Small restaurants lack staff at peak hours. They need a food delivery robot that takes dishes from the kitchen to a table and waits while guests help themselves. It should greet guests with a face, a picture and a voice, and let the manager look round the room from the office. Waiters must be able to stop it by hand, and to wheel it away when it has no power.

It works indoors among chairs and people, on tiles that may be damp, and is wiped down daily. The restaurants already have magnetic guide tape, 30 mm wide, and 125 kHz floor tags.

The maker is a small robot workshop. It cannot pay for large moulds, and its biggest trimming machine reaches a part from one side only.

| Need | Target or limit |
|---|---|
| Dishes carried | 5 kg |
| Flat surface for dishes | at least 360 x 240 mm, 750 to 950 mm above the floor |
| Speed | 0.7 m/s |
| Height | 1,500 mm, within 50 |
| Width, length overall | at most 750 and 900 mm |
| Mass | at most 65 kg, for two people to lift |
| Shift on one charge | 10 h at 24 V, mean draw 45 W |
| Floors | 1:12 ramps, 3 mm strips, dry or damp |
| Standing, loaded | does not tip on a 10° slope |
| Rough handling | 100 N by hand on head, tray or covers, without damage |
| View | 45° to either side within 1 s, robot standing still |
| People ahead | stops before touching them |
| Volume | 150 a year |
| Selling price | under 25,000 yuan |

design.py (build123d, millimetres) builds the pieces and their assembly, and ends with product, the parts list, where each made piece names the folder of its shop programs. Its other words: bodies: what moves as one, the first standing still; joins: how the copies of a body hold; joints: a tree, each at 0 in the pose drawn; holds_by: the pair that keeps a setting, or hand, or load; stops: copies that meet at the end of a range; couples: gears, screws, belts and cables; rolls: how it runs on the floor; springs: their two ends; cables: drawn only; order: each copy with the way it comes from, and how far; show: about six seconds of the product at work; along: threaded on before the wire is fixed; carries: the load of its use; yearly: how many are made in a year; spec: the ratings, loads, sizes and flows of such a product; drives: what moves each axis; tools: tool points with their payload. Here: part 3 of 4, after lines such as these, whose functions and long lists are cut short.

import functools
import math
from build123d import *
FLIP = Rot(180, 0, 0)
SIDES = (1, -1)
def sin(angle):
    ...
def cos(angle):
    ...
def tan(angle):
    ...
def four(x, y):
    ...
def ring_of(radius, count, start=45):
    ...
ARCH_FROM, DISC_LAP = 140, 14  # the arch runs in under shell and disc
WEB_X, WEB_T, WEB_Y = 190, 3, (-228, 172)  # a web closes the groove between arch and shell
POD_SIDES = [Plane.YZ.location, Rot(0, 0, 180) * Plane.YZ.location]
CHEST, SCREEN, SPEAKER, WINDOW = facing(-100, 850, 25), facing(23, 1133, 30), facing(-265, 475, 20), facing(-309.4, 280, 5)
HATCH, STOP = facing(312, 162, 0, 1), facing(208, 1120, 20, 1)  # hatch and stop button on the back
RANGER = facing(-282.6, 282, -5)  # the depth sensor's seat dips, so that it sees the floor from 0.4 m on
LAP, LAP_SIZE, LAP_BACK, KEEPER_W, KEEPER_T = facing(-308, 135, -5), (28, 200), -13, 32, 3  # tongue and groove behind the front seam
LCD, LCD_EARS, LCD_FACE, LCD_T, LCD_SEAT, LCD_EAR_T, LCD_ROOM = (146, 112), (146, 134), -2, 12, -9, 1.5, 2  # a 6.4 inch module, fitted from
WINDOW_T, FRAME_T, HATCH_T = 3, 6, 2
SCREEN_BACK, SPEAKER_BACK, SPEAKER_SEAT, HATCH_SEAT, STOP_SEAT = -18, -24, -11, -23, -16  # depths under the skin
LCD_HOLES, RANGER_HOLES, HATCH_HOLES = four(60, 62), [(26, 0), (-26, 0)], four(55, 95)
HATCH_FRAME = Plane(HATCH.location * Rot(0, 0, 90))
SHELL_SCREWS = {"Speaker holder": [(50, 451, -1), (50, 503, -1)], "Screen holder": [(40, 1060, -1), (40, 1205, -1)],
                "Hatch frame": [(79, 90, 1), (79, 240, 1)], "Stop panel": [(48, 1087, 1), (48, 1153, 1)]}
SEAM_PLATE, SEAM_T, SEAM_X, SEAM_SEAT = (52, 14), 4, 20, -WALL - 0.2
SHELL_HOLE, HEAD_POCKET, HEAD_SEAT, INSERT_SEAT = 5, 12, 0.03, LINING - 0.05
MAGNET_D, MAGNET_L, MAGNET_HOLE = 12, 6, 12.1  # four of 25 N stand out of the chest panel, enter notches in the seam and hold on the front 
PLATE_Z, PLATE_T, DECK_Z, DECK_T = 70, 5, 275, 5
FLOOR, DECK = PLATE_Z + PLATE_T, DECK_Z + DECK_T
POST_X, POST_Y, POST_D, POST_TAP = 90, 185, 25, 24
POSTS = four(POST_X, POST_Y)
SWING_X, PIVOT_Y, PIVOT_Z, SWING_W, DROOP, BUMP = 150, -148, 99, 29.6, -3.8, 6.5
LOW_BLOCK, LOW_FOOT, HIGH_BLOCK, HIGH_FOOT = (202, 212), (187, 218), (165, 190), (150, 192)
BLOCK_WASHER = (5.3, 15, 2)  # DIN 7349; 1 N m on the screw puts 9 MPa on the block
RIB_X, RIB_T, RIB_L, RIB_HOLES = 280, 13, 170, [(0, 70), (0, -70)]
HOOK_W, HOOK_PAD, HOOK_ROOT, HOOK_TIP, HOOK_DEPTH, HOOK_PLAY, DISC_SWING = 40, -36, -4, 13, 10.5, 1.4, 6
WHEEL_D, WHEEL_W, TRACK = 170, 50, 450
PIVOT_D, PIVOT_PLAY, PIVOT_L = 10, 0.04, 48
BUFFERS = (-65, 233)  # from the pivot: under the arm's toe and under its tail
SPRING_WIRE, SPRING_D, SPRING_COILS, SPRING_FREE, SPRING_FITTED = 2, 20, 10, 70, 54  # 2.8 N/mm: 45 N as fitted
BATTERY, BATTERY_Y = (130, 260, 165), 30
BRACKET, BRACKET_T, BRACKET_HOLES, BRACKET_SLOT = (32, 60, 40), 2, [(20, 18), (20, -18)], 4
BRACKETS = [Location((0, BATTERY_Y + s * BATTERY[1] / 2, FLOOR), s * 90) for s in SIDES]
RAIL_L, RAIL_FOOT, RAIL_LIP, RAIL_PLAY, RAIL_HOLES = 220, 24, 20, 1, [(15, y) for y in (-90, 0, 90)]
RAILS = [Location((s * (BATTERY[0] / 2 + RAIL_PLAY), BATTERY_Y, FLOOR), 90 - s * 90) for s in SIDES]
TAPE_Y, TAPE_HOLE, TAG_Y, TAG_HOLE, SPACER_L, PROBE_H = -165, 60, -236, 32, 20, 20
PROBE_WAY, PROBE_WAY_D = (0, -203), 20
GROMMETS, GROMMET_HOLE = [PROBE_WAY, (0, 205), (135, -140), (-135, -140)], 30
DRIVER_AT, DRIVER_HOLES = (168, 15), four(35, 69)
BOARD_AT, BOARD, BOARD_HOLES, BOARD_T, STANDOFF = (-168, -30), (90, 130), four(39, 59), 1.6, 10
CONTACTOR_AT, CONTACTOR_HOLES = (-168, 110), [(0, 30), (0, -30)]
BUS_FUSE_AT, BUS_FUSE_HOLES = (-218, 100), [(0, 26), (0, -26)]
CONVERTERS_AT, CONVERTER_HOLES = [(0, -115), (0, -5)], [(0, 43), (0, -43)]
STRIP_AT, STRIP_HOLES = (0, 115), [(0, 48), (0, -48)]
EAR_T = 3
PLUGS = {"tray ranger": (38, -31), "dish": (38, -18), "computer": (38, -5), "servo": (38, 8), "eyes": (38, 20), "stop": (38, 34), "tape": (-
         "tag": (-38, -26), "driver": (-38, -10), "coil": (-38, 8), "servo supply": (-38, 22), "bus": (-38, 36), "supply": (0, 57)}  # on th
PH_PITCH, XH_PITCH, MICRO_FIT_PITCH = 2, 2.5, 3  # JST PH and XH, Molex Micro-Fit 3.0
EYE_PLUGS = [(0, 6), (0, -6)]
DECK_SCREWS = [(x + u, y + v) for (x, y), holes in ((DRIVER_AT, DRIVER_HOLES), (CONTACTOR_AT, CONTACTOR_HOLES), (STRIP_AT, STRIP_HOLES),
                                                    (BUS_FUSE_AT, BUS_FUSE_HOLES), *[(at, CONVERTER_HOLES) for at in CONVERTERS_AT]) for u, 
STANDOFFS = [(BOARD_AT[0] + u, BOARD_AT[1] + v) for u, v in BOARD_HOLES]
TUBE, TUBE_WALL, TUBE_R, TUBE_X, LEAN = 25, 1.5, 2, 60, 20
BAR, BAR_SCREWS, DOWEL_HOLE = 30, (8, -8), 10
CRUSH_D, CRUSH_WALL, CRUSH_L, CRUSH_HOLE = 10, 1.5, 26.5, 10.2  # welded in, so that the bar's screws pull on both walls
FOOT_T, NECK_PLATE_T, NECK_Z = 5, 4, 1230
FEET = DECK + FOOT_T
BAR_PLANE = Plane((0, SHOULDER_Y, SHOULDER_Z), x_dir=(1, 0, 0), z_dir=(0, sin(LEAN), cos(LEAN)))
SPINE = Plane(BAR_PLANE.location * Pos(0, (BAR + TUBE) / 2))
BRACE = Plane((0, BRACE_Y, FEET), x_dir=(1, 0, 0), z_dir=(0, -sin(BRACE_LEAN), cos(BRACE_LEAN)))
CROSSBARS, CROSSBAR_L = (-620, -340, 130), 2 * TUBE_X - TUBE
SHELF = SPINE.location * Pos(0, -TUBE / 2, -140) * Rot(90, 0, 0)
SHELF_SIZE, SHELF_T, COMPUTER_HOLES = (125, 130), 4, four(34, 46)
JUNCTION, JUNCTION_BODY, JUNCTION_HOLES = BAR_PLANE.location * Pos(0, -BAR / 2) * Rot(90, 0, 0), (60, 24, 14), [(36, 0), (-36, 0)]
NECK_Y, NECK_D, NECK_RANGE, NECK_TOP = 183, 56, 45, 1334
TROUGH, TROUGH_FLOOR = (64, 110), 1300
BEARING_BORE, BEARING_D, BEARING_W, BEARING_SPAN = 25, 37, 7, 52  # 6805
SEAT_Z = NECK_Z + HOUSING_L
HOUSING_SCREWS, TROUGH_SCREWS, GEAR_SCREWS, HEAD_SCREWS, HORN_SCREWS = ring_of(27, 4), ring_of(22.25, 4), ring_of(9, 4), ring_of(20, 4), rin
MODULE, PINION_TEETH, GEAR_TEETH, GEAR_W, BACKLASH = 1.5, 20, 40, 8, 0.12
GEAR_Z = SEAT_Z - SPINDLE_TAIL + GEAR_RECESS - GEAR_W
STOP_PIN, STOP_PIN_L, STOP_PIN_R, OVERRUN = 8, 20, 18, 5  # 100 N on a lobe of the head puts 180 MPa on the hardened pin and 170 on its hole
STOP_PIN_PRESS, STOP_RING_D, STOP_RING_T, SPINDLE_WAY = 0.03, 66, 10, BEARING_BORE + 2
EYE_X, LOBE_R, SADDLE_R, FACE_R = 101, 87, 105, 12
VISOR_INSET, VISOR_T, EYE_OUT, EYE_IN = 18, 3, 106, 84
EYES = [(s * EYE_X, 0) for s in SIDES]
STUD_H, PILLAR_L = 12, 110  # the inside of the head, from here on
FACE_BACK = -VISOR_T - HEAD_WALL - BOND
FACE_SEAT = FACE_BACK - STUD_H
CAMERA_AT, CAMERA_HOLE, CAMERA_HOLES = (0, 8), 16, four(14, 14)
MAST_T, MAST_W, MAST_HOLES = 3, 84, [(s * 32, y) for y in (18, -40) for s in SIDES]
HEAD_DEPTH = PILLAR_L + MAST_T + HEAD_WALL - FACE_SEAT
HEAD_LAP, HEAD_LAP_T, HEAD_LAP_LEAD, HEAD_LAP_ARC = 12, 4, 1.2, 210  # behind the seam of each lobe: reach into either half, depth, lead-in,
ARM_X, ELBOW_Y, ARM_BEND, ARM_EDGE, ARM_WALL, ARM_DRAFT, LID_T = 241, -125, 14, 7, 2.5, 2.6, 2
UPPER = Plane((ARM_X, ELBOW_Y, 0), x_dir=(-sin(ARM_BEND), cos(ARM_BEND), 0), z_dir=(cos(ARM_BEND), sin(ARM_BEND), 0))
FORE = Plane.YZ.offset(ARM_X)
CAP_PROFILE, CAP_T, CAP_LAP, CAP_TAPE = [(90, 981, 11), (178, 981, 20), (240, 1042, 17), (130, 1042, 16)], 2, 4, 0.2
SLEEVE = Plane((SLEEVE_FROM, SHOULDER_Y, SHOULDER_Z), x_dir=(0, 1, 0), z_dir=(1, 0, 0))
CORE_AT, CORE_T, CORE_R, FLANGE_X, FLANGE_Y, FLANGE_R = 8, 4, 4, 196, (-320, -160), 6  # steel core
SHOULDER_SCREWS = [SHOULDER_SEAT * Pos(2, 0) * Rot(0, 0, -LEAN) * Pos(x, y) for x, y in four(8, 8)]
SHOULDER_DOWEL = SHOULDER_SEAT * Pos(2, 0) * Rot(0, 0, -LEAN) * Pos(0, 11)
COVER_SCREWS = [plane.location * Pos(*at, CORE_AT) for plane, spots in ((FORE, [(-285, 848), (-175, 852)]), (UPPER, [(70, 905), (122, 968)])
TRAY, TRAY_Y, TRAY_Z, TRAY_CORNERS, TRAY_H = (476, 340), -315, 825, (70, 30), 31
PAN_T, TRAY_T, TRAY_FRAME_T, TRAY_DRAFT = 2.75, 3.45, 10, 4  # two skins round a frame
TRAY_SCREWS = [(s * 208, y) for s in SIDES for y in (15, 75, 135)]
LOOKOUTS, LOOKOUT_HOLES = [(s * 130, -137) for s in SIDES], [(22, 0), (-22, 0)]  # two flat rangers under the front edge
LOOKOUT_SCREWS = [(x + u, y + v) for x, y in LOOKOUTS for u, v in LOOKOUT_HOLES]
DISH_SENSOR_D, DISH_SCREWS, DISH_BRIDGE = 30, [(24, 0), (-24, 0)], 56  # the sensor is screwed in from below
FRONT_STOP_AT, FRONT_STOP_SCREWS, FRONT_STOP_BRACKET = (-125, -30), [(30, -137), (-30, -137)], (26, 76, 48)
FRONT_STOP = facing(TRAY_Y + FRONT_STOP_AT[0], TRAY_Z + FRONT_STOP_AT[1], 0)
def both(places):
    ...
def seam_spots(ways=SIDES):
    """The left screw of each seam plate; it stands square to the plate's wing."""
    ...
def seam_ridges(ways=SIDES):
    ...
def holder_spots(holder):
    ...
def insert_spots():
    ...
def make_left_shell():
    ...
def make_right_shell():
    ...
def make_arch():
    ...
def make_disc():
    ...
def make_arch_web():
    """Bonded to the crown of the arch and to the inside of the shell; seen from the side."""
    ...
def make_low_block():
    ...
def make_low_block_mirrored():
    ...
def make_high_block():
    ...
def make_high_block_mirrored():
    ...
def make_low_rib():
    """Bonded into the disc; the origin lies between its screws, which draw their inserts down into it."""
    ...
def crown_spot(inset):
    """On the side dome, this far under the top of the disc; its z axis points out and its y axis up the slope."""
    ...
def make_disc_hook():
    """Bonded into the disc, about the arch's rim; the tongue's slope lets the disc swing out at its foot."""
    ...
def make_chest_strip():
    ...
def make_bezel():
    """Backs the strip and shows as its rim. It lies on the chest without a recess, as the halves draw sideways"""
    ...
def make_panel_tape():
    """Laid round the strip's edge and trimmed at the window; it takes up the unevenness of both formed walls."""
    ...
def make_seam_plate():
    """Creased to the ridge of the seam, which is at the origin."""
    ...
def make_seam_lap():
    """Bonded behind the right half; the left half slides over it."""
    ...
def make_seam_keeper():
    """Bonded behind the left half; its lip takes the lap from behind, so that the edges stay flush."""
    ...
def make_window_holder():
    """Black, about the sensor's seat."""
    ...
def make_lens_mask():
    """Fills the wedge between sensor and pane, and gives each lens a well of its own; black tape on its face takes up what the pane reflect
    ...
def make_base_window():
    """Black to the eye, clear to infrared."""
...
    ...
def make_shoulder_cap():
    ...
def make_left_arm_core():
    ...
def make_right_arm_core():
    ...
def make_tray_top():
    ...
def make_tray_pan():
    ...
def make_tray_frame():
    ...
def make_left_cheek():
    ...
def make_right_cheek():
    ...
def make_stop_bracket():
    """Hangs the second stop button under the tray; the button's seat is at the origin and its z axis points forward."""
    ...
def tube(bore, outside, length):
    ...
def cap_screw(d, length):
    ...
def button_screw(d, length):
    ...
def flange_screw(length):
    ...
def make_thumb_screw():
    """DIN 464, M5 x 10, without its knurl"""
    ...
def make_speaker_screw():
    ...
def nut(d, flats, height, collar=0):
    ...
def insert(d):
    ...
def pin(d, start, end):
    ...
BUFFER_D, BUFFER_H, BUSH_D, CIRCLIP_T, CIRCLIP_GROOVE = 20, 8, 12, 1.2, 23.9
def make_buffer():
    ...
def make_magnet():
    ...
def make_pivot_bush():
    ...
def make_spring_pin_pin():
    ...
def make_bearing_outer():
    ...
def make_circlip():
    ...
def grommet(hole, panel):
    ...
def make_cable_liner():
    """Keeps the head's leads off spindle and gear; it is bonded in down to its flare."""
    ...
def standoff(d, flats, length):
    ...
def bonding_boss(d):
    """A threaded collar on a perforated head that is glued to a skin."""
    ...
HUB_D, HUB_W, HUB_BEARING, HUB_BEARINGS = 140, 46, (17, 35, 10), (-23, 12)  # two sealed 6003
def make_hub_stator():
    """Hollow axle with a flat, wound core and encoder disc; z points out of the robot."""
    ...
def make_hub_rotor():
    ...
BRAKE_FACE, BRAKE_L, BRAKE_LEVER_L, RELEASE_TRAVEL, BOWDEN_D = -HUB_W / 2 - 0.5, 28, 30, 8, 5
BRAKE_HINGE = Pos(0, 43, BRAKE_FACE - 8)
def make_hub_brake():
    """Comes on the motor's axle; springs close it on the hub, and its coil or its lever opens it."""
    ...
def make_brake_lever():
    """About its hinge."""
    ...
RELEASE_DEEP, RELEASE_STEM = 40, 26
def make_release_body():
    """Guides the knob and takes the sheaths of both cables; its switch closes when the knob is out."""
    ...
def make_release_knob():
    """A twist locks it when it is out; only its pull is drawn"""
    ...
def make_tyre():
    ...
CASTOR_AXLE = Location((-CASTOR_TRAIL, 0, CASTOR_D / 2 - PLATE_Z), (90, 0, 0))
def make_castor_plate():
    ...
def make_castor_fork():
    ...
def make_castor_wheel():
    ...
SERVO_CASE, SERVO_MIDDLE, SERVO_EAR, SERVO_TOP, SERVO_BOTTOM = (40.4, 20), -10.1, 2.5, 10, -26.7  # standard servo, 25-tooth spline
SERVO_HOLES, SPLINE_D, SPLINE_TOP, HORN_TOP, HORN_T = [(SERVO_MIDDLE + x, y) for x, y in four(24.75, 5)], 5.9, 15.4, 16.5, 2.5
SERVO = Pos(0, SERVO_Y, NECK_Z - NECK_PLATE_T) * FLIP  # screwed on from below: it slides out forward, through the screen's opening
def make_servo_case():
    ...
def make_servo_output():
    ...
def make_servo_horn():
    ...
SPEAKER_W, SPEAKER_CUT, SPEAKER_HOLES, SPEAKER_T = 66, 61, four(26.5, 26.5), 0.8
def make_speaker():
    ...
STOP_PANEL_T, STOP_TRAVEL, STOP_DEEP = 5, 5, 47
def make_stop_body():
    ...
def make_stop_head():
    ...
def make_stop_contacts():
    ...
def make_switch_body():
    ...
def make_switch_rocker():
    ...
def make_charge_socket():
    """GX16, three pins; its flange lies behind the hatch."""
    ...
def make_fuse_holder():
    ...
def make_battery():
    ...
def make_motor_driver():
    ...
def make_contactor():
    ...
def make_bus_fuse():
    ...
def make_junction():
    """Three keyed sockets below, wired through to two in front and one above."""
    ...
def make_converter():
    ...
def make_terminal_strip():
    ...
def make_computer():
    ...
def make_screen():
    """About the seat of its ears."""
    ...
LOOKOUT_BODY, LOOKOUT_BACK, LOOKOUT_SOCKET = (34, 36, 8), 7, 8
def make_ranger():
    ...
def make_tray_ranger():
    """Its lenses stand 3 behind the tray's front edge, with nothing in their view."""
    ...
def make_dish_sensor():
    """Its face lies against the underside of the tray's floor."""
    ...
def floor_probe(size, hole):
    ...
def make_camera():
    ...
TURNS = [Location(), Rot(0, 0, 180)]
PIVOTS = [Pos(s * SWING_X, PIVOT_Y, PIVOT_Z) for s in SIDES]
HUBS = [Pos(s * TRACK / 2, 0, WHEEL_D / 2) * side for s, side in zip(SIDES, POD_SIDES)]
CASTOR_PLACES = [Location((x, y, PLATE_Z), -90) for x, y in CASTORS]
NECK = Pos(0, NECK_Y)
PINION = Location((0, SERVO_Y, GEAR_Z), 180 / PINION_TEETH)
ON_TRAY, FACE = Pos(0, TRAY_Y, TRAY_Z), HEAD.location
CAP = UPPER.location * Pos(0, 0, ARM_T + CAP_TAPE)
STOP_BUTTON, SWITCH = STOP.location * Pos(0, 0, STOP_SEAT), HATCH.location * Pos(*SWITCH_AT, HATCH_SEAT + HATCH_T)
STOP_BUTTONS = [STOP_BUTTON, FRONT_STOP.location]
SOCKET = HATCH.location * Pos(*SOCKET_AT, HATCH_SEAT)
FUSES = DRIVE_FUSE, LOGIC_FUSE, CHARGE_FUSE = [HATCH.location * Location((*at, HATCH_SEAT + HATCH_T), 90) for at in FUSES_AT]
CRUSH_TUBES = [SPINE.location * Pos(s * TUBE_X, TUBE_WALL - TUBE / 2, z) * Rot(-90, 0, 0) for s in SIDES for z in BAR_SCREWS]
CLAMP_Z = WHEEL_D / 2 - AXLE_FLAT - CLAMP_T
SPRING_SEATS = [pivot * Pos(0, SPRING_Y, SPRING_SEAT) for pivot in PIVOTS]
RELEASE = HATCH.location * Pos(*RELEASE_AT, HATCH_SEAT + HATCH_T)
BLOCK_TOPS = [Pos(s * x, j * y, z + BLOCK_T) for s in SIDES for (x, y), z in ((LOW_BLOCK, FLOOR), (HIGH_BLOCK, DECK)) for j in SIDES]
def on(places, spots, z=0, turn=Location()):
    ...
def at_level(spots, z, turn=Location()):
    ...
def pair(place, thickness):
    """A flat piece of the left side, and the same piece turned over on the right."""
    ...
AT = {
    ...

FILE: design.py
    "Battery rail": RAILS,
    "Battery bracket": BRACKETS,
    "Bracket screw": on(BRACKETS[1], BRACKET_HOLES, BRACKET_T) + on(RAILS, RAIL_HOLES, BRACKET_T),
    "Thumb screw": on(BRACKETS[0], BRACKET_HOLES, BRACKET_T),
    "Disc washer": on(rib_places(), RIB_HOLES, -PLATE_T, FLIP),
    "Disc spacer": on(rib_places(), RIB_HOLES, -PLATE_T - BLOCK_WASHER[2], FLIP),
    "Disc screw": on(rib_places(), RIB_HOLES, -PLATE_T - BLOCK_WASHER[2] - SPACER_L, FLIP),
    "Post": at_level(POSTS, FLOOR),
    "Post screw": at_level(POSTS, PLATE_Z, FLIP),
    "Grommet": at_level(GROMMETS, DECK),
    "Deck screw": at_level(DECK_SCREWS, DECK + EAR_T),
    "Standoff": at_level(STANDOFFS, DECK),
    "Board screw": at_level(STANDOFFS, DECK + STANDOFF + BOARD_T),
    "Frame screw": at_level(POSTS, FEET),
    "Computer screw": on(SHELF, COMPUTER_HOLES, SHELF_T + EAR_T),
    "Crush tube": CRUSH_TUBES,
    "Bar screw": on(CRUSH_TUBES, [(0, 0)], CRUSH_L),
    "Junction screw": on(JUNCTION, JUNCTION_HOLES, EAR_T),
    "Housing screw": on(NECK, HOUSING_SCREWS, NECK_Z - NECK_PLATE_T - STOP_RING_T, FLIP),
    "Trough screw": on(NECK, TROUGH_SCREWS, TROUGH_FLOOR - 4),
    "Gear screw": on(NECK, GEAR_SCREWS, GEAR_Z, FLIP),
    "Servo screw": on(NECK, servo_screws(), NECK_Z - NECK_PLATE_T - SERVO_EAR, FLIP),
    "Horn screw": on(SERVO, [(0, 0)], HORN_TOP),
    "Pinion screw": on(PINION, HORN_SCREWS, 0, FLIP),
    "Shell screw": on(both(insert_spots()), [(0, 0)], HEAD_SEAT),
    "Seam screw": on(both(seam_spots()), [(0, 0)], HEAD_SEAT),
    "Seam plate": seam_ridges(),
    "Magnet": on(seam_ridges([-1]), [(0, 0)], SEAM_SEAT + MAGNET_L, FLIP),
    "Block washer": BLOCK_TOPS,
    "Block screw": on(BLOCK_TOPS, [(0, 0)], BLOCK_WASHER[2]),
    "Ranger screw": on(RANGER.location, RANGER_HOLES, -EAR_T, FLIP),
    "Speaker screw": on(SPEAKER.location, SPEAKER_HOLES, SPEAKER_SEAT + SPEAKER_T),
    "Screen screw": on(SCREEN.location, LCD_HOLES, LCD_SEAT + LCD_EAR_T),
    "Fuse holder nut": on(FUSES, [(0, 0)], -HATCH_T, FLIP),
    "Hatch screw": on(HATCH.location, HATCH_HOLES, HATCH_SEAT + HATCH_T),
    "Cover screw": [place * FLIP for place in both(COVER_SCREWS)],
    "Shoulder screw": [place * Pos(0, 0, CORE_T) for place in both(SHOULDER_SCREWS)],
    "Shoulder dowel": [place * Pos(0, 0, CORE_T - 12) for place in both([SHOULDER_DOWEL])],
    "Tray washer": on(ON_TRAY, TRAY_SCREWS, -CORE_T, FLIP),
    "Tray screw": on(ON_TRAY, TRAY_SCREWS, -CORE_T - 1, FLIP),
    "Tray ranger screw": on(ON_TRAY, LOOKOUT_SCREWS, -EAR_T, FLIP),
    "Dish sensor screw": on(ON_TRAY, DISH_SCREWS, -EAR_T, FLIP),
    "Front stop screw": on(ON_TRAY, FRONT_STOP_SCREWS, -EAR_T, FLIP),
    "Neck screw": on(NECK, HEAD_SCREWS, NECK_TOP + MAST_T),

    "Head lap": [FACE * Location((s * EYE_X, 0, 0), s * HEAD_LAP_ARC / 2 - 90) for s in SIDES],
    "Eye ring": on(FACE, EYES, -VISOR_T),
    "Pupil": on(FACE, EYES, -VISOR_T),
    "Boss M3": on(FACE, eye_screws(), FACE_BACK, FLIP),
    "Boss M4": on(both(COVER_SCREWS), [(0, 0)], CORE_T + STUD_H, FLIP) + on(FACE, MAST_HOLES, FACE_BACK, FLIP),
    "Eye screw": on(FACE, eye_screws(), FACE_SEAT - BOARD_T, FLIP),
    "Camera screw": on(FACE, camera_screws(), FACE_SEAT - MAST_T - BOARD_T, FLIP),
    "Pillar": on(FACE, MAST_HOLES, FACE_SEAT - MAST_T, FLIP),
    "Head screw": on(FACE, MAST_HOLES, -HEAD_DEPTH, FLIP),
}
# Heat-set inserts: the copy that holds them, their thread and their places
INSERTS = [("Window holder-1", 3, on(RANGER.location, RANGER_HOLES, 0, FLIP)), ("Screen holder-1", 3, on(SCREEN.location, LCD_HOLES, LCD_SEAT)),
           ("Hatch frame-1", 4, on(HATCH.location, HATCH_HOLES, HATCH_SEAT)),
           *[(f"{holder}-1", 4, on(both(holder_spots(holder)), [(0, 0)], INSERT_SEAT)) for holder in SHELL_SCREWS],
           *[(f"Low rib-{k}", 4, on(place, RIB_HOLES, RIB_T)) for k, place in enumerate(rib_places(), 1)]]
INSERTED = []
for holder, size, seats in INSERTS:
    for seat in seats:
        AT.setdefault(f"Insert M{size}", []).append(seat)
        INSERTED.append((holder, f"Insert M{size}", len(AT[f"Insert M{size}"])))

if __name__ == "__main__":
    arch, disc, swing_arm, axle_clamp, upright, brace, crossbar, foot = (
        make_arch(), make_disc(), make_swing_arm(), make_axle_clamp(), make_upright(), make_brace(), make_crossbar(), make_frame_foot())
    low_block, low_mirrored, high_block, high_mirrored, low_rib, disc_hook = (
        make_low_block(), make_low_block_mirrored(), make_high_block(), make_high_block_mirrored(), make_low_rib(), make_disc_hook())
    fork, bracket, rail, post, cap = make_pivot_fork(), make_battery_bracket(), make_battery_rail(), make_post(), make_shoulder_cap()
    brake, brake_lever, thumb_screw, tray_ranger = make_hub_brake(), make_brake_lever(), make_thumb_screw(), make_tray_ranger()
    pivot_shaft, wheel_spring, spring_cap = make_pivot_shaft(), make_wheel_spring(), make_spring_cap()
    eye_ring, pupil, eye_board, seam_plate, head_lap = make_eye_ring(), make_pupil(), make_eye_board(), make_seam_plate(), make_head_lap()
    forearm_lid, upper_lid, sleeve = make_forearm_lid(), make_upper_arm_lid(), make_shoulder_sleeve()
    board_standoff, pillar, boss_m3, boss_m4 = standoff(3, 5.5, STANDOFF), standoff(4, 7, PILLAR_L), bonding_boss(3), bonding_boss(4)
    stator, rotor, tyre, hub_bearing = make_hub_stator(), make_hub_rotor(), make_tyre(), tube(*HUB_BEARING)
    castor_plate, castor_fork, castor_wheel = make_castor_plate(), make_castor_fork(), make_castor_wheel()
    bush, cross_pin, buffer, speaker_screw = make_pivot_bush(), make_spring_pin_pin(), make_buffer(), make_speaker_screw()
    deck_grommet, crush_tube, fuse_holder = grommet(GROMMET_HOLE, DECK_T), make_crush_tube(), make_fuse_holder()
    inner_ring, outer_ring = tube(BEARING_BORE, 28.8, BEARING_W), make_bearing_outer()
    neck_bearings = on(NECK, [(0, 0)], SEAT_Z - BEARING_SPAN) + on(NECK, [(0, 0)], SEAT_Z - BEARING_W)
    assembly = Compound(children=[
        Pos(0, 0, PLATE_Z) * make_base_plate(),  # Base plate-1
        *[place * castor_plate for place in CASTOR_PLACES],  # Castor plate
        *[place * castor_fork for place in CASTOR_PLACES],  # Castor fork
        *[place * CASTOR_AXLE * castor_wheel for place in CASTOR_PLACES],  # Castor wheel
        *[place * cap_screw(6, 10) for place in AT["Castor screw"]],  # Castor screw
        Pos(0, TAPE_Y, PLATE_Z - SPACER_L - PROBE_H) * floor_probe((150, 30), TAPE_HOLE),  # Tape sensor-1
        Pos(0, TAG_Y, PLATE_Z - SPACER_L - PROBE_H) * floor_probe((80, 50), TAG_HOLE),  # Tag reader-1
        *[place * tube(4.3, 8, SPACER_L) for place in AT["Probe spacer"]],  # Probe spacer
        *[place * cap_screw(4, 40) for place in AT["Probe screw"]],  # Probe screw
        *[place * fork for place in AT["Pivot fork"]],  # Pivot fork
        *[place * button_screw(6, 10) for place in AT["Fork screw"]],  # Fork screw
        *[place * buffer for place in on(PIVOTS, [(0, y) for y in BUFFERS], FLOOR - PIVOT_Z, FLIP)],  # Buffer
        *[place * swing_arm for place in PIVOTS],  # Swing arm
        *[place * bush for place in AT["Pivot bush"]],  # Pivot bush
        *[place * POD_SIDES[0] * pivot_shaft for place in PIVOTS],  # Pivot shaft
        *[place * cross_pin for place in AT["Cross pin"]],  # Cross pin
        *[place * wheel_spring for place in AT["Wheel spring"]],  # Wheel spring
        *[place * spring_cap for place in on(SPRING_SEATS, [(0, 0)], SPRING_FITTED, FLIP)],  # Spring cap
        *[place * cap_screw(8, 110) for place in AT["Spring screw"]],  # Spring screw
        *[place * nut(8, 13, 6.8) for place in AT["Spring nut"]],  # Spring nut
        *[place * stator for place in HUBS],  # Hub stator
        *[place * brake for place in HUBS],  # Hub brake
        *[place * BRAKE_HINGE * brake_lever for place in HUBS],  # Brake lever
        *[place * rotor for place in HUBS],  # Hub rotor
        *[place * tyre for place in HUBS],  # Tyre
        *[place * Pos(0, 0, z) * hub_bearing for place in HUBS for z in HUB_BEARINGS],  # Hub bearing
        *[Pos(s * SWING_X, 0, CLAMP_Z) * axle_clamp for s in SIDES],  # Axle clamp
        *[place * cap_screw(6, 20) for place in AT["Clamp screw"]],  # Clamp screw
        Pos(0, BATTERY_Y, FLOOR) * make_battery(),  # Battery-1
        *[place * rail for place in AT["Battery rail"]],  # Battery rail
        *[place * bracket for place in AT["Battery bracket"]],  # Battery bracket
        *[place * cap_screw(5, 8) for place in AT["Bracket screw"]],  # Bracket screw
        *[place * thumb_screw for place in AT["Thumb screw"]],  # Thumb screw
        *[place * post for place in AT["Post"]],  # Post
        *[place * cap_screw(8, 25) for place in AT["Post screw"]],  # Post screw
        Pos(0, 0, DECK_Z) * make_deck(),  # Deck-1
        *[place * deck_grommet for place in AT["Grommet"]],  # Grommet
        Pos(*PROBE_WAY, FLOOR) * grommet(PROBE_WAY_D, PLATE_T),  # Plate grommet-1
        Pos(*DRIVER_AT, DECK) * make_motor_driver(),  # Motor driver-1
        Pos(*CONTACTOR_AT, DECK) * make_contactor(),  # Contactor-1
        Pos(*BUS_FUSE_AT, DECK) * make_bus_fuse(),  # Bus fuse-1
        Pos(*CONVERTERS_AT[0], DECK) * make_converter(),  # Converter 12 V-1
        Pos(*CONVERTERS_AT[1], DECK) * make_converter(),  # Servo converter-1
        Pos(*STRIP_AT, DECK) * make_terminal_strip(),  # Terminal strip-1
        *[place * cap_screw(4, 8) for place in AT["Deck screw"]],  # Deck screw
        *[place * board_standoff for place in AT["Standoff"]],  # Standoff
        Pos(*BOARD_AT, DECK + STANDOFF) * make_motion_board(),  # Motion board-1
        *[place * cap_screw(3, 6) for place in AT["Board screw"]],  # Board screw
        Pos(POST_X, 0, DECK) * foot,  # Frame foot-1
        Pos(-POST_X, 0, FEET) * Rot(0, 180, 0) * foot,  # Frame foot-2
        *[SPINE.location * Pos(s * TUBE_X, 0) * upright for s in SIDES],  # Upright
        *[BRACE.location * Pos(s * TUBE_X, 0) * brace for s in SIDES],  # Brace
        *[SPINE.location * Pos(0, 0, z) * Rot(0, 90, 0) * crossbar for z in CROSSBARS],  # Crossbar
        *[place * crush_tube for place in AT["Crush tube"]],  # Crush tube
        SHELF * make_computer_plate(),  # Computer plate-1
        NECK * Pos(0, 0, NECK_Z - NECK_PLATE_T) * make_neck_plate(),  # Neck plate-1
        *[place * cap_screw(8, 30) for place in AT["Frame screw"]],  # Frame screw
        SHELF * Pos(0, 0, SHELF_T) * make_computer(),  # Computer-1
        *[place * cap_screw(4, 8) for place in AT["Computer screw"]],  # Computer screw
        BAR_PLANE.location * make_shoulder_bar(),  # Shoulder bar-1
        *[place * cap_screw(6, 40) for place in AT["Bar screw"]],  # Bar screw
        JUNCTION * make_junction(),  # Junction-1
        *[place * cap_screw(4, 10) for place in AT["Junction screw"]],  # Junction screw
        NECK * Pos(0, 0, NECK_Z) * make_neck_housing(),  # Neck housing-1
        NECK * Pos(0, 0, NECK_Z - NECK_PLATE_T - STOP_RING_T) * make_stop_ring(),  # Stop ring-1
        *[place * cap_screw(4, 20) for place in AT["Housing screw"]],  # Housing screw
        *[place * inner_ring for place in neck_bearings],  # Neck bearing inner
        *[place * outer_ring for place in neck_bearings],  # Neck bearing outer
        NECK * Pos(0, 0, SEAT_Z - BEARING_SPAN + BEARING_W) * make_bearing_spacer(),  # Bearing spacer-1
        NECK * Pos(0, 0, SEAT_Z) * make_neck_trough(),  # Neck trough-1
        NECK * Pos(0, 0, SEAT_Z) * make_neck_foam(),  # Neck foam-1
        *[place * cap_screw(3, 12) for place in AT["Trough screw"]],  # Trough screw
        NECK * Pos(0, 0, SEAT_Z) * make_neck_spindle(),  # Neck spindle-1
        NECK * Pos(0, 0, SEAT_Z - BEARING_SPAN - CIRCLIP_T) * make_circlip(),  # Circlip-1
        NECK * Pos(0, 0, GEAR_Z) * make_neck_gear(),  # Neck gear-1
        NECK * Pos(0, STOP_PIN_R, GEAR_Z) * pin(STOP_PIN, 0, STOP_PIN_L),  # Stop pin-1
        *[place * cap_screw(3, 12) for place in AT["Gear screw"]],  # Gear screw
        NECK * Pos(0, 0, SEAT_Z + spindle_profile()[-1][1]) * make_cable_liner(),  # Cable liner-1
        SERVO * make_servo_case(),  # Servo case-1
        SERVO * make_servo_output(),  # Servo output-1
        SERVO * Rot(0, 0, -180 / PINION_TEETH) * make_servo_horn(),  # Servo horn-1
        *[place * cap_screw(4, 8) for place in AT["Servo screw"]],  # Servo screw
        *[place * cap_screw(3, 5) for place in AT["Horn screw"]],  # Horn screw
        PINION * make_servo_pinion(),  # Servo pinion-1
        *[place * cap_screw(3, 10) for place in AT["Pinion screw"]],  # Pinion screw
        Location() * make_left_shell(),  # Left shell-1
        Location() * make_right_shell(),  # Right shell-1
        *[place * flange_screw(10) for place in AT["Shell screw"]],  # Shell screw
        *[place * flange_screw(8) for place in AT["Seam screw"]],  # Seam screw
        *[place * arch for place in POD_SIDES],  # Arch
        *[place * make_arch_web() for place in pair(Plane.YZ.offset(WEB_X).location, WEB_T)],  # Arch web
        *[place * disc for place in POD_SIDES],  # Disc
        *[place * low_block for place in on(TURNS, [LOW_BLOCK], FLOOR)],  # Low block
        *[place * low_mirrored for place in on(TURNS[::-1], four(*LOW_BLOCK)[2:3], FLOOR)],  # Low block mirrored
        *[place * high_block for place in on(TURNS, [HIGH_BLOCK], DECK)],  # High block
        *[place * high_mirrored for place in on(TURNS[::-1], four(*HIGH_BLOCK)[2:3], DECK)],  # High block mirrored
        *[place * low_rib for place in rib_places()],  # Low rib
        *[side * crown_spot(DISC_LAP) * disc_hook for side in POD_SIDES],  # Disc hook
        *[place * tube(*BLOCK_WASHER) for place in AT["Block washer"]],  # Block washer
        *[place * button_screw(5, 30) for place in AT["Block screw"]],  # Block screw
        *[place * tube(*BLOCK_WASHER) for place in AT["Disc washer"]],  # Disc washer
        *[place * tube(4.3, 8, SPACER_L) for place in AT["Disc spacer"]],  # Disc spacer
        *[place * cap_screw(4, 40) for place in AT["Disc screw"]],  # Disc screw
        *[place * seam_plate for place in AT["Seam plate"]],  # Seam plate
        LAP.location * make_seam_lap(),  # Seam lap-1
        LAP.location * make_seam_keeper(),  # Seam keeper-1
        RANGER.location * make_window_holder(),  # Window holder-1
        WINDOW.location * Pos(0, 0, -WINDOW_T) * make_base_window(),  # Base window-1
        RANGER.location * make_lens_mask(),  # Lens mask-1
        RANGER.location * Pos(0, 0, -EAR_T) * make_ranger(),  # Ranger-1
        *[place * cap_screw(3, 8) for place in AT["Ranger screw"]],  # Ranger screw
        SPEAKER.location * make_speaker_holder(),  # Speaker holder-1
        SPEAKER.location * Pos(0, 0, SPEAKER_SEAT) * make_speaker(),  # Speaker-1
        *[place * speaker_screw for place in AT["Speaker screw"]],  # Speaker screw
        SCREEN.location * make_screen_holder(),  # Screen holder-1
        SCREEN.location * Pos(0, 0, LCD_SEAT) * make_screen(),  # Screen-1
        *[place * cap_screw(3, 6) for place in AT["Screen screw"]],  # Screen screw
        SCREEN.location * Pos(0, 0, LCD_FACE) * make_screen_frame(),  # Screen frame-1
        CHEST.location * make_chest_strip(),  # Chest strip-1
        CHEST.location * make_bezel(),  # Bezel-1
        CHEST.location * make_panel_tape(),  # Panel tape-1
        *[place * make_magnet() for place in AT["Magnet"]],  # Magnet
        STOP.location * make_stop_panel(),  # Stop panel-1
        *[place * make_stop_body() for place in STOP_BUTTONS],  # Stop button body
        *[place * make_stop_head() for place in STOP_BUTTONS],  # Stop button head
        *[place * Pos(0, 0, -t) * FLIP * tube(22, 29, 6) for place, t in zip(STOP_BUTTONS, (STOP_PANEL_T, EAR_T))],  # Stop button nut
        *[place * make_stop_contacts() for place in STOP_BUTTONS],  # Stop button contacts
        HATCH_FRAME.location * make_hatch_frame(),  # Hatch frame-1
        HATCH.location * Pos(0, 0, HATCH_SEAT) * make_hatch(),  # Hatch-1
        *[place * button_screw(4, 8) for place in AT["Hatch screw"]],  # Hatch screw
        SWITCH * make_switch_body(),  # Main switch body-1
        SWITCH * make_switch_rocker(),  # Main switch rocker-1
        SOCKET * make_charge_socket(),  # Charge socket-1
        SOCKET * Pos(0, 0, HATCH_T) * nut(16, 18, 2),  # Charge socket nut-1
        RELEASE * make_release_body(),  # Release body-1
        RELEASE * make_release_knob(),  # Release knob-1
        RELEASE * Pos(0, 0, -HATCH_T) * FLIP * nut(16, 19, 3),  # Release nut-1
        *[place * fuse_holder for place in FUSES],  # Fuse holder
        *[place * nut(15, 19, 3) for place in AT["Fuse holder nut"]],  # Fuse holder nut
        Location() * make_left_arm_core(),  # Left arm core-1
        Location() * make_right_arm_core(),  # Right arm core-1
        Location() * make_left_arm_cover(),  # Left arm cover-1
        Location() * make_right_arm_cover(),  # Right arm cover-1
        *[place * forearm_lid for place in pair(FORE.location, LID_T)],  # Forearm lid
        *[place * upper_lid for place in pair(UPPER.location, LID_T)],  # Upper arm lid
        *[place * sleeve for place in both([SLEEVE.location])],  # Shoulder sleeve
        *[place * cap_screw(4, 10) for place in AT["Cover screw"]],  # Cover screw
        *[place * cap_screw(6, 16) for place in AT["Shoulder screw"]],  # Shoulder screw
        *[place * pin(4, 0, 12) for place in AT["Shoulder dowel"]],  # Shoulder dowel
        *[place * cap for place in pair(CAP, CAP_T)],  # Shoulder cap
        ON_TRAY * make_tray_pan(),  # Tray pan-1
        ON_TRAY * Pos(0, 0, PAN_T) * make_tray_frame(),  # Tray frame-1
        ON_TRAY * make_tray_top(),  # Tray top-1
        Location() * make_left_cheek(),  # Left cheek-1
        Location() * make_right_cheek(),  # Right cheek-1
        ON_TRAY * FLIP * make_dish_sensor(),  # Dish sensor-1
        *[place * cap_screw(3, 12) for place in AT["Dish sensor screw"]],  # Dish sensor screw
        FRONT_STOP.location * make_stop_bracket(),  # Stop bracket-1
        *[place * cap_screw(3, 12) for place in AT["Front stop screw"]],  # Front stop screw
        *[place * tray_ranger for place in on(ON_TRAY, LOOKOUTS, 0, FLIP)],  # Tray ranger
        *[place * cap_screw(3, 12) for place in AT["Tray ranger screw"]],  # Tray ranger screw
        *[place * tube(5.3, 10, 1) for place in AT["Tray washer"]],  # Tray washer
        *[place * button_screw(5, 16) for place in AT["Tray screw"]],  # Tray screw
        NECK * Pos(0, 0, NECK_TOP) * make_head_bracket(),  # Head bracket-1
        *[place * cap_screw(4, 12) for place in AT["Neck screw"]],  # Neck screw
        FACE * make_head_front(),  # Head front-1
        FACE * make_head_back(),  # Head back-1
        *[place * head_lap for place in AT["Head lap"]],  # Head lap
        FACE * Pos(0, 0, -VISOR_T) * make_visor(),  # Visor-1
        *[place * eye_ring for place in AT["Eye ring"]],  # Eye ring
        *[place * pupil for place in AT["Pupil"]],  # Pupil
        *[place * boss_m3 for place in AT["Boss M3"]],  # Boss M3
        *[place * boss_m4 for place in AT["Boss M4"]],  # Boss M4
        *[place * eye_board for place in on(FACE, EYES, FACE_SEAT - BOARD_T)],  # Eye board
        *[place * cap_screw(3, 6) for place in AT["Eye screw"]],  # Eye screw
        FACE * Pos(*CAMERA_AT, FACE_SEAT - MAST_T) * make_camera(),  # Camera-1
        *[place * cap_screw(2, 5) for place in AT["Camera screw"]],  # Camera screw
        *[place * pillar for place in AT["Pillar"]],  # Pillar
        *[place * button_screw(4, 8) for place in AT["Head screw"]],  # Head screw
        *[place * insert(3) for place in AT["Insert M3"]],  # Insert M3
        *[place * insert(4) for place in AT["Insert M4"]],  # Insert M4
    ])


# ================================================================ product

def xyz(vector):
    return [round(v, 4) for v in vector]


def point(place, x=0, y=0, z=0):
    return xyz(((place.location if isinstance(place, Plane) else place) * Pos(x, y, z)).position)


def normal(place, way=1):
    return xyz((place if isinstance(place, Plane) else Plane(place)).z_dir * way)


def copies(name, numbers=None):
    return [f"{name}-{k}" for k in numbers or range(1, len(AT[name]) + 1)]


def share(name, side):
    """The first (1) or second (2) half of the copies."""
    half = len(AT[name]) // 2
    return range(half * (side - 1) + 1, half * side + 1)


def put(names, way=None, travel=30):
    names = [names] if isinstance(names, str) else names
    return {"put": names, "from": way, "travel": travel} if way else {"put": names}


def fit(name, travel=25, numbers=None):
    """Steps that put copies in along their own axes, those of one direction together."""
    ways = {}
    for k in numbers or range(1, len(AT[name]) + 1):
        ways.setdefault(tuple(normal(AT[name][k - 1])), []).append(f"{name}-{k}")
    return [put(names, list(way), travel) for way, names in ways.items()]


def built(name, steps, way, travel):
    return [{"group": name, "steps": steps}, put(f"@{name}", way, travel)]


def with_inserts(holder):
    return [put(holder), *[step for owner, name, k in INSERTED if owner == holder for step in fit(name, 10, [k])]]


def made(material, finish, *names):
    return {name: {"folder": name.lower().replace(" ", "_"), "material": material, "finish": finish} for name in names}


def standard(size, *names):
    return {name: {"bought": size} for name in names}


def unit(name, material, finish, grams, *threads, **more):
    return {"bought": name, "material": material, "finish": finish, "grams": grams, **({"threads": list(threads)} if threads else {}), **more}


def thread(male, d, pitch, start, end, at=(0, 0)):
    return {"male": male, "d": d, "pitch": pitch, "from": [*at, start], "to": [*at, end]}


ABOVE, BELOW, AHEAD, BEHIND, OUT = [0, 0, 1], [0, 0, -1], [0, -1, 0], [0, 1, 0], {1: [1, 0, 0], 2: [-1, 0, 0]}
HAND = {1: "left", 2: "right"}
STEEL, SHAFT_STEEL, ALLOY, SHEET_ALLOY = "mild steel S235", "steel C45", "aluminium 6061-T6", "aluminium 5052-H32"
HUB_MOTOR = "brushless hub motor 170 mm, 24 V 150 W, 5 N m, with tyre, sealed bearings, Hall sensors, 1024-line encoder and spring-applied brake of 4 N m with release lever"
CASTOR = "plate castor with two ball races, 50 mm rubber wheel, 70 high, 40 kg"
SERVO_NAME = "hobby servo standard 65 g, digital, 270 deg, 7.4 V, 3.2 N m and 2.5 A at stall"
STOP_NAME = "latching mushroom emergency stop switch for a 22 mm hole, 2 NC, 10 A"
SWITCH_NAME = "snap-in rocker switch for a 23 mm hole, on-off, 10 A"
RELEASE_NAME = "twist-to-lock pull control for a 16 mm hole, with two Bowden cables and a signal switch"
SOCKET_NAME = "GX16 charging socket, 3 pins, 7 A"
FUSE_NAME = "panel fuse holder 6.3 x 32, 32 V, with fuse: 20 A for the drives, 5 A for logic and for charging"
BLOCKS = ["Low block", "Low block mirrored", "High block", "High block mirrored"]
FACE_BOSSES = range(len(AT["Cover screw"]) + 1, len(AT["Boss M4"]) + 1)


def castor_steps(k):
    return [put([f"Castor {part}-{k}" for part in ("plate", "fork", "wheel")], BELOW), *fit("Castor screw", numbers=range(4 * k - 3, 4 * k + 1))]


def fork_steps(k):
    return built(f"{HAND[k]} fork", [put(f"Pivot fork-{k}"), *fit("Pivot bush", 10, share("Pivot bush", k))], ABOVE, 25)


def drive_steps(k):
    hub = [f"Hub stator-{k}", f"Hub brake-{k}", f"Brake lever-{k}", f"Hub rotor-{k}", f"Tyre-{k}", *copies("Hub bearing", (2 * k - 1, 2 * k))]
    return built(f"{HAND[k]} drive", [put(f"Swing arm-{k}"), put(hub, BELOW, 30), put(f"Axle clamp-{k}", BELOW, 10), *fit("Clamp screw", 25, share("Clamp screw", k))], ABOVE, 90)


def arch_steps(k):
    blocks = [put(f"{name}-{k}", OUT[3 - k], 90) for name in BLOCKS]
    return built(f"{HAND[k]} arch", [put(f"Arch-{k}"), *blocks, put(f"Arch web-{k}", ABOVE)], OUT[3 - k], 260)


def block_steps(k):
    """Washers and screws go in through the open arch."""
    return [{"put": [f"{name}-{n}"], "path": [[0, 0, 35], [0, math.copysign(120, -BLOCK_TOPS[n - 1].position.Y), 45], xyz(Vector(OUT[k]) * 200)]}
            for name in ("Block washer", "Block screw") for n in share(name, k)]


def disc_steps(k):
    """With its foot held out, the disc is slid up until it hooks, swung in and screwed on."""
    top = Plane(POD_SIDES[k - 1] * crown_spot(0))
    return [{"group": f"{HAND[k]} disc", "steps": [put(f"Disc-{k}"), *built(f"{HAND[k]} rib", with_inserts(f"Low rib-{k}"), OUT[3 - k], 110), put(f"Disc hook-{k}", OUT[3 - k], 60)]},
            {**put(f"@{HAND[k]} disc"), "turn": {"at": point(top), "axis": [0, -SIDES[k - 1], 0], "angle": DISC_SWING}, "path": [xyz(top.y_dir * -20), xyz(Vector(OUT[k]) * 130)]},
            *[step for name in ("Disc washer", "Disc spacer", "Disc screw") for step in fit(name, 45, share(name, k))]]


def arm_steps(k):
    side = HAND[k].title()
    steps = [put(f"{side} arm cover-1"), *fit("Boss M4", 20, share("Cover screw", k)), put(f"{side} arm core-1", OUT[3 - k], 30), *fit("Cover screw", 14, share("Cover screw", k)),
             put(f"Forearm lid-{k}", OUT[3 - k], 60), put(f"Upper arm lid-{k}", OUT[3 - k]), put(f"Shoulder sleeve-{k}", OUT[3 - k])]
    return [*built(f"{HAND[k]} arm", steps, OUT[k], 90), *fit("Shoulder screw", 35, share("Shoulder screw", k)), *fit("Shoulder dowel", 30, [k]),
            put(f"Shoulder cap-{k}", normal(both([CAP])[k - 1]), 10)]


def holder_steps(name, *fittings):
    return built(name.lower(), [*with_inserts(f"{name}-1"), *fittings], OUT[1], 110)


ORDER = [
    put("Base plate-1"), put("Plate grommet-1", ABOVE, 15),
    *[step for k in range(1, 5) for step in castor_steps(k)],
    *fit("Probe spacer"), put(["Tape sensor-1", "Tag reader-1"], BELOW), *fit("Probe screw", 45),
    # A 10 mm setting bar is pushed through both forks to line them up while their screws are tightened, and drawn out again for the arms
    *fork_steps(1), *fork_steps(2), *fit("Fork screw"), put(copies("Buffer", range(1, 5)), ABOVE),
    *drive_steps(1), *drive_steps(2), *[put(f"Pivot shaft-{k}", OUT[k], PIVOT_L + 10) for k in HAND], *fit("Cross pin", 30),
    *fit("Wheel spring"), put(copies("Spring cap", HAND), ABOVE), *fit("Spring screw", 115), *fit("Spring nut", 20),
    *fit("Battery rail"), *fit("Battery bracket", numbers=[2]), *fit("Bracket screw"),
    *fit("Post"), *fit("Post screw", 30), put("Deck-1", ABOVE), *fit("Grommet", 12),
    put(["Motor driver-1", "Contactor-1", "Bus fuse-1", "Converter 12 V-1", "Servo converter-1", "Terminal strip-1"], ABOVE), *fit("Deck screw"),
    *fit("Standoff"), put("Motion board-1", ABOVE), *fit("Board screw"),
    *built("frame", [put("Upright-1"), put(copies("Crossbar", (1, 2, 3)), OUT[2]), put("Upright-2", OUT[2]), put(copies("Frame foot", (1, 2)), BELOW),
                     put(copies("Brace", (1, 2)), xyz(Vector(0, 1, 1).normalized())), *fit("Crush tube", 30),
                     put("Computer plate-1", normal(SHELF)), put("Neck plate-1", ABOVE)], ABOVE, 80),
    *fit("Frame screw", 35), put("Computer-1", normal(SHELF)), *fit("Computer screw"), put("Shoulder bar-1", normal(SHELF)), *fit("Bar screw", 45),
    put("Junction-1", normal(JUNCTION)), *fit("Junction screw"),
    *built("neck", [put("Neck housing-1"), put(["Neck bearing inner-1", "Neck bearing outer-1"], ABOVE, 60), put("Bearing spacer-1", ABOVE, 50),
                    put(["Neck bearing inner-2", "Neck bearing outer-2"], ABOVE, 15), put("Neck trough-1", ABOVE), put("Neck foam-1", ABOVE, 40), *fit("Trough screw", 35),
                    put("Neck spindle-1", ABOVE, 110), put("Circlip-1", BELOW, 25)], ABOVE, 30),
    put("Stop ring-1", BELOW, 25), *fit("Housing screw"), *built("neck gear", [put("Neck gear-1"), put("Stop pin-1", ABOVE, 12)], BELOW, 25), *fit("Gear screw", 15),
    put("Cable liner-1", ABOVE, 140),
    put(["Servo case-1", "Servo output-1"], AHEAD, 45), *fit("Servo screw", 12), put("Servo horn-1", BELOW, 15), *fit("Horn screw", 12),
    put("Servo pinion-1", BELOW, 15), *fit("Pinion screw", 15),

    *built("right side", [
        put("Right shell-1"), *arch_steps(2),
        *holder_steps("Window holder", put("Ranger-1", normal(RANGER, -1)), *fit("Ranger screw"),
                      *built("pane", [put("Base window-1"), put("Lens mask-1", normal(WINDOW, -1))], normal(RANGER), 30)),
        *holder_steps("Speaker holder", put("Speaker-1", normal(SPEAKER), 45), *fit("Speaker screw")),
        *holder_steps("Screen holder"), put("Seam lap-1", OUT[1], 40),
        put(copies("Seam plate"), OUT[1], 40), *holder_steps("Hatch frame"), *holder_steps("Stop panel"),
        *fit("Shell screw", 14, share("Shell screw", 2)), *fit("Seam screw", 14, share("Seam screw", 2)),
        put(["Stop button body-1", "Stop button head-1"], normal(STOP)), put("Stop button nut-1", normal(STOP, -1)), put("Stop button contacts-1", normal(STOP, -1))], OUT[2], 400),
    *block_steps(2),
    *built("left side", [put("Left shell-1"), *arch_steps(1), put("Seam keeper-1", OUT[2], 40)], OUT[1], 300),
    *block_steps(1),
    *fit("Shell screw", 14, share("Shell screw", 1)), *fit("Seam screw", 14, share("Seam screw", 1)),
    put("Screen-1", normal(SCREEN)), *fit("Screen screw"), put("Screen frame-1", normal(SCREEN)),
    *built("chest panel", [put("Bezel-1"), put("Panel tape-1", normal(CHEST)), put("Chest strip-1", normal(CHEST)), *fit("Magnet", 10)], normal(CHEST), 15),
    put("Battery-1", BEHIND, 420), {"put": ["Battery bracket-1"], "path": [[0, 0, 5], [0, 170, 0]]},
    {"put": copies("Thumb screw"), "path": [[0, 0, 15], [0, 150, 0]]},
    *built("hatch", [put("Hatch-1"), put(["Main switch body-1", "Main switch rocker-1"], BEHIND), put("Charge socket-1", AHEAD), put("Charge socket nut-1", BEHIND),
                     put(copies("Fuse holder", (1, 2, 3)), BEHIND, 50), *fit("Fuse holder nut", 50),
                     put(["Release body-1", "Release knob-1"], BEHIND, 55), put("Release nut-1", AHEAD, 50)], BEHIND, 70), *fit("Hatch screw"),
    *disc_steps(1), *disc_steps(2),
    *arm_steps(1), *arm_steps(2),
    *built("tray", [put("Tray top-1"), put("Tray frame-1", BELOW), put("Tray pan-1", BELOW), put(["Left cheek-1", "Right cheek-1"], ABOVE),
                    put(["Dish sensor-1", *copies("Tray ranger", HAND)], BELOW), *fit("Dish sensor screw"), *fit("Tray ranger screw"),
                    put("Stop bracket-1", BELOW), *fit("Front stop screw"), put(["Stop button body-2", "Stop button head-2"], AHEAD),
                    put("Stop button nut-2", BEHIND), put("Stop button contacts-2", BEHIND)], AHEAD, 230),
    *fit("Tray washer"), *fit("Tray screw"),
    *built("mast", [put("Head bracket-1"), put("Camera-1", BEHIND), *fit("Camera screw")], ABOVE, 30), *fit("Neck screw"),
    *built("face", [put("Head front-1"), put(copies("Head lap"), BEHIND), put("Visor-1", AHEAD), *fit("Eye ring"), *fit("Pupil"), *fit("Boss M3"), *fit("Boss M4", numbers=FACE_BOSSES),
                    put(copies("Eye board", (1, 2)), BEHIND), *fit("Eye screw")], AHEAD, 60),
    *fit("Pillar"), put("Head back-1", BEHIND, 110), *fit("Head screw"),
]


def cable(d, colour, *corners, bend=3.6):
    """A cable through corners (x, y, z) or (x, y, z, body), bent round each of them on a radius of so many diameters."""
    spots, bodies = [Vector(*c[:3]) for c in corners], [c[3] if len(c) > 3 else "chassis" for c in corners]
    ways = [(b - a).normalized() for a, b in zip(spots, spots[1:])]
    through = [[bodies[0], xyz(spots[0]), xyz(ways[0])]]
    for spot, body, before, after in zip(spots[1:], bodies[1:], ways, ways[1:]):
        run = max(bend * d * tan(before.get_angle(after) / 2), d)
        through += [[body, xyz(spot - before * run), xyz(before)], [body, xyz(spot + after * run), xyz(after)]]
    return {"d": d, "finish": f"{colour} plastic", "through": [*through, [bodies[-1], xyz(spots[-1]), xyz(ways[-1])]]}


def rise(terminal, z):
    return [terminal, (*terminal[:2], z)]


def hop(start, end, z):
    return [*rise(start, z), *rise(end, z)[::-1]]


def plug(name, x=0, y=0):
    """A plug on the motion board, or one of its pins."""
    return BOARD_AT[0] + PLUGS[name][0] + x, BOARD_AT[1] + PLUGS[name][1] + y, DECK + STANDOFF + BOARD_T


def supply_terminal(x, z):
    """Down from a height and level into the motion board's screw terminal."""
    (x, y, board), bend = plug("supply", x), 20
    return [(x, y + bend, z), (x, y + bend, board + 4), (x, y + 5, board + 4)]


def way(k, x):
    """The terminal strip: ways 0 and 1 are switched plus, 2 and 3 minus, 4 and 5 fused plus."""
    return STRIP_AT[0] + x, STRIP_AT[1] + 13 * (k - 2.5), DECK + 12


def driver_terminal(x, end):
    return DRIVER_AT[0] + x, DRIVER_AT[1] + end * 69, DECK + 20


def converter_plug(k, end, x=0):
    return CONVERTERS_AT[k][0] + x, CONVERTERS_AT[k][1] + end * 29, DECK + 28


def contactor_stud(end):
    return CONTACTOR_AT[0], CONTACTOR_AT[1] + end * 12, DECK + 50


def bus_fuse_tab(end, x=0):
    return BUS_FUSE_AT[0] + x, BUS_FUSE_AT[1] + end * 15, DECK + 16


def through_deck(k, x, y, low, high):
    return [(GROMMETS[k][0] + x, GROMMETS[k][1] + y, z) for z in (low, high)]


def battery_plug(x, out):
    return [(x, BATTERY_Y + BATTERY[1] / 2 + 12 + y, FLOOR + BATTERY[2] - 45) for y in (0, out)]


def behind(place, x, y, depth, out):
    return [point(place, x, y, -depth), point(place, x, y, -depth - out)]


def socket_pin(k, out):
    return behind(SOCKET, *ring_of(3.8, 3, 30)[k], 12, out)


def climb(x, y, top):
    """Tied along the outside of an upright."""
    return [point(SPINE, x, y, -600), point(SPINE, x, y, top)]


def computer_plug(x, end, out=30):
    return [point(SHELF, x, end * y, SHELF_T + 14) for y in (39 + out, 39)]


def motor_cable(k, *onward):
    s, body = SIDES[k - 1], f"{HAND[k]} swing arm"
    return cable(7, "black", (s * (SWING_X - SWING_W / 2), 0, WHEEL_D / 2, body), (s * 102, 0, WHEEL_D / 2, body), (s * 102, 15, 175), (s * 135, -140, 190),
                 *through_deck(k + 1, 0, 0, 0, 350)[1:], *onward)


def release_cable(k):
    """From a brake's lever, between spring and battery and round the rear post to the knob; wire and sheath are drawn as one"""
    s, eye = SIDES[k - 1], HUBS[k - 1] * BRAKE_HINGE * Pos(0, BRAKE_LEVER_L)
    lane, behind_posts, (x, y, low) = s * (POST_X + 24), POST_Y + 25, point(RELEASE, -s * (BOWDEN_D / 2 + 0.1), 0, -RELEASE_STEM)
    run = cable(BOWDEN_D, "black", (*point(eye, z=-22), f"{HAND[k]} swing arm"), (lane, 0, eye.position.Z, f"{HAND[k]} swing arm"),
                (lane, behind_posts, low), (x, behind_posts, low), (x, y, low, "release knob"), bend=6)
    return {**run, "through": [[f"{HAND[k]} brake lever", point(eye, z=-2), normal(eye, -1)], *run["through"]]}


def lookout_plug(k, side):
    """A socket of a tray ranger, and the way out of it."""
    x, y = LOOKOUTS[k]
    return [point(ON_TRAY, x + side * LOOKOUT_SOCKET, y + LOOKOUT_BACK + out, -LOOKOUT_BODY[2] / 2) for out in (3, 25)]


def to_junction(side, x, z):
    """From an upright, round its front and up into a socket of the junction."""
    return [*climb(side, -6, z - 40), point(JUNCTION, side, z, 8), point(JUNCTION, x, z, 8), point(JUNCTION, x, 2 - JUNCTION_BODY[1] / 2, 8)]


def down_the_arm(s):
    """An arm's own lead, with a plug at each end: from the junction through the shoulder boss, between lid and core, and out under the tray."""
    mid = (ARM_WALL + CORE_AT) / 2 + 0.6
    under_bar = Vector(point(BAR_PLANE, 0, 0, -BAR / 2 - 2.5))
    turn = UPPER.location * Pos((under_bar.Y - ELBOW_Y - mid * sin(ARM_BEND)) / cos(ARM_BEND), under_bar.Z, mid)
    left = [point(JUNCTION, 20, 0, JUNCTION_BODY[2] - 2), point(JUNCTION, 20, 0, 32), point(JUNCTION, 50, -28, 22), point(JUNCTION, 78, -28, -12),
            (102, under_bar.Y, under_bar.Z), point(turn), point(UPPER, 140, 950, mid), point(UPPER, 0, 836, mid), (ARM_X + 5, -139, TRAY_Z + 3),
            (ARM_X - 12, -154, TRAY_Z + 3), (ARM_X - 22, -154, TRAY_Z - 4), (FLANGE_X - 5, -154, TRAY_Z - 4), (120, -172, TRAY_Z - 4)]
    return [(s * x, y, z) for x, y, z in left]


def up_the_neck(x, y=0):
    return [(x, NECK_Y + y, GEAR_Z - 30), (x, NECK_Y + y, NECK_TOP + 40, "head")]


def eye_plug(k, n, x=0):
    return [(*point(FACE, EYES[k][0] + x, EYE_PLUGS[n][1], FACE_SEAT - BOARD_T - out), "head") for out in (0, 36)]


# Rails
#   24 V drive bus, battery, 20 A fuse, contactor (50 A): motor driver; 4 mm2 leads bear both motors' peak of 18 A.
#   24 V drive bus, 3 A fuse: servo converter, and the motion board's bus plug, which measures the bus and precharges it through a transistor,
#     six resistors (9.3 ohms, 6 W together) and a resetting fuse that trips at 0.7 A (4.6 W).
#   24 V charging, socket, 5 A fuse: 3 A into the battery's charging port. The charger's plug earths the third pin, which blocks the driver.
#   24 V switched, 5 A fuse and main switch, 2 A: motion board, 12 V converter, contactor coil, eye boards, tape sensor and tag reader.
#   12 V 5 A, converter: computer, and from it screen, camera, depth sensor and speaker.
#   7.4 V 5 A, servo converter: neck servo (2.5 A at stall), by way of the motion board and the junction.
#   5 V 1 A, regulator on the motion board: controller, and by way of the junction both tray rangers and the dish sensor.
# On the motion board no two plugs of unlike pin-out are the same: the bus has a Micro-Fit, the servo's supply a VH, the dish lead a two-row PHD
#   for the sensor's three cores and the front stop button's four, all of 0.08 mm2, and the others XH or PH of their own pin count.
# Each hub motor's cable carries phases, Hall sensors, encoder and brake coil (0.4 A) to its channel of the driver.
# Stop buttons, joined in series on the motion board: one contact of each lies in series with the contactor's coil and the precharge,
#   so wheels and neck lose their supply. The other carries
#   the driver's enable, so that button and main switch stop the wheels even past a welded contactor. The brakes close; the logic stays alive.
# Start: after a reset on the screen the motion board finds the bus dead (so the contactor is not welded), precharges it for one second at most, and closes
#   the contactor within 5 V of the battery, which leaves 0.4 A for idle loads. Only then does it give the driver its enable and the servo its pulses.
# Standing: the driver switches both brake coils off one second after the wheels have stopped, and on again before they start.
# Brake release: the knob on the hatch opens both brakes by cable, with or without power; while it is out, its switch blocks the driver as the charger does.
# Obstacles: the depth sensor covers the robot's width from 0.2 m ahead, and the floor and its edges from 0.4 m. The robot brakes from 0.45 m ahead of the tray;
#   there the tray rangers cover 780 of width, from 560 to 1,080 high. The robot stops unless the computer reports a free way every 0.1 s.
# Contact stop: the driver trips when a motor needs 3 N m, which is 70 N straight ahead or 30 N at the tray's corner in a turn. The tyres grip more,
#   wet too, so it trips before they slip. An accelerometer on the motion board takes the enable away at a knock from any side.
#   Only at creep, over sills and ramps that floor tags mark, may the motors give more; the robot never backs.
# Cables are tied to the frame and clipped under the tray. Their ties and plugs, and 300 mm of spare length in each lead to the hatch, are left out, and several cores in one sheath are one cable
CABLES = [
    cable(5, "red", *battery_plug(-20, 24), *behind(DRIVE_FUSE, 0, -3.5, 46, 20)[::-1]),  # battery to fuse
    cable(5, "red", *behind(DRIVE_FUSE, 0, 3.5, 46, 30), *through_deck(1, -5, 0, 250, 325), *rise(way(5, -5), 325)[::-1]),
    cable(5, "black", *battery_plug(20, 30), *through_deck(1, 5, 0, 245, 340), *rise(way(3, 0), 340)[::-1]),
    cable(2.5, "red", *battery_plug(-6, 22), *behind(CHARGE_FUSE, 0, -3.5, 46, 36)[::-1]),  # charging
    cable(2.5, "red", *behind(CHARGE_FUSE, 0, 3.5, 46, 15), *socket_pin(0, 35)[::-1]),
    cable(2.5, "black", *battery_plug(6, 30), *socket_pin(2, 55)[::-1]),
    cable(1.6, "blue", *socket_pin(1, 30), *through_deck(1, 7, 7, 255, 362), *rise(driver_terminal(-5, 1), 362)[::-1]),
    cable(1.6, "blue", *behind(RELEASE, 0, 6.4, RELEASE_DEEP + 6, 10), *socket_pin(1, 14)[::-1]),  # switch of the brake release
    cable(1.6, "black", *behind(RELEASE, 0, -6.4, RELEASE_DEEP + 6, 10), point(RELEASE, -24, -6.4, -RELEASE_DEEP - 10), *socket_pin(2, 20)[::-1]),
    release_cable(1), release_cable(2),
    cable(5, "red", *hop(way(4, -9), contactor_stud(1), 385)),
    cable(5, "red", *hop(contactor_stud(-1), driver_terminal(18, 1), 425)),
    cable(5, "black", *hop(way(3, 10), driver_terminal(6, 1), 395)),
    cable(2.5, "red", *behind(DRIVE_FUSE, 0, 3.5, 46, 12), *behind(LOGIC_FUSE, 0, 3.5, 46, 12)[::-1]),
    cable(2.5, "red", *behind(LOGIC_FUSE, 0, -3.5, 46, 28), *behind(SWITCH, 0, -3.5, 25, 40)[::-1]),  # main switch
    cable(2.5, "orange", *behind(SWITCH, 0, 3.5, 25, 30), *through_deck(1, 0, 7, 250, 352), *rise(way(1, 0), 352)[::-1]),
    cable(2.5, "orange", *hop(way(0, 9), converter_plug(0, 1, -4), 335)), cable(2.5, "black", *hop(way(2, 10), converter_plug(0, 1, 4), 342)),
    cable(5, "red", *hop(contactor_stud(-1), bus_fuse_tab(1), 355)), cable(2.5, "red", *hop(bus_fuse_tab(-1, -3), plug("bus", y=-MICRO_FIT_PITCH / 2), 325)),
    cable(2.5, "red", *hop(bus_fuse_tab(-1, 3), converter_plug(1, 1, -4), 338)), cable(2.5, "black", *hop(way(2, 3), converter_plug(1, 1, 4), 329)),
    cable(2.5, "orange", *rise(way(0, -9), 318), *supply_terminal(2.54, 318)), cable(2.5, "black", *rise(way(2, -9), 325), *supply_terminal(-2.54, 325)),
    cable(4, "grey", *hop(converter_plug(1, -1), plug("servo supply"), 345)),
    cable(3, "grey", *rise(plug("coil"), 318), (CONTACTOR_AT[0] - 38, CONTACTOR_AT[1], DECK + 20), (CONTACTOR_AT[0] - 20, CONTACTOR_AT[1], DECK + 20)),
    cable(4, "violet", *hop(plug("driver"), driver_terminal(-16, 1), 360)),  # RS-485 and enable
    motor_cable(1, *rise(driver_terminal(14, -1), 350)[::-1]), motor_cable(2, *rise(driver_terminal(-14, -1), 370)[::-1]),
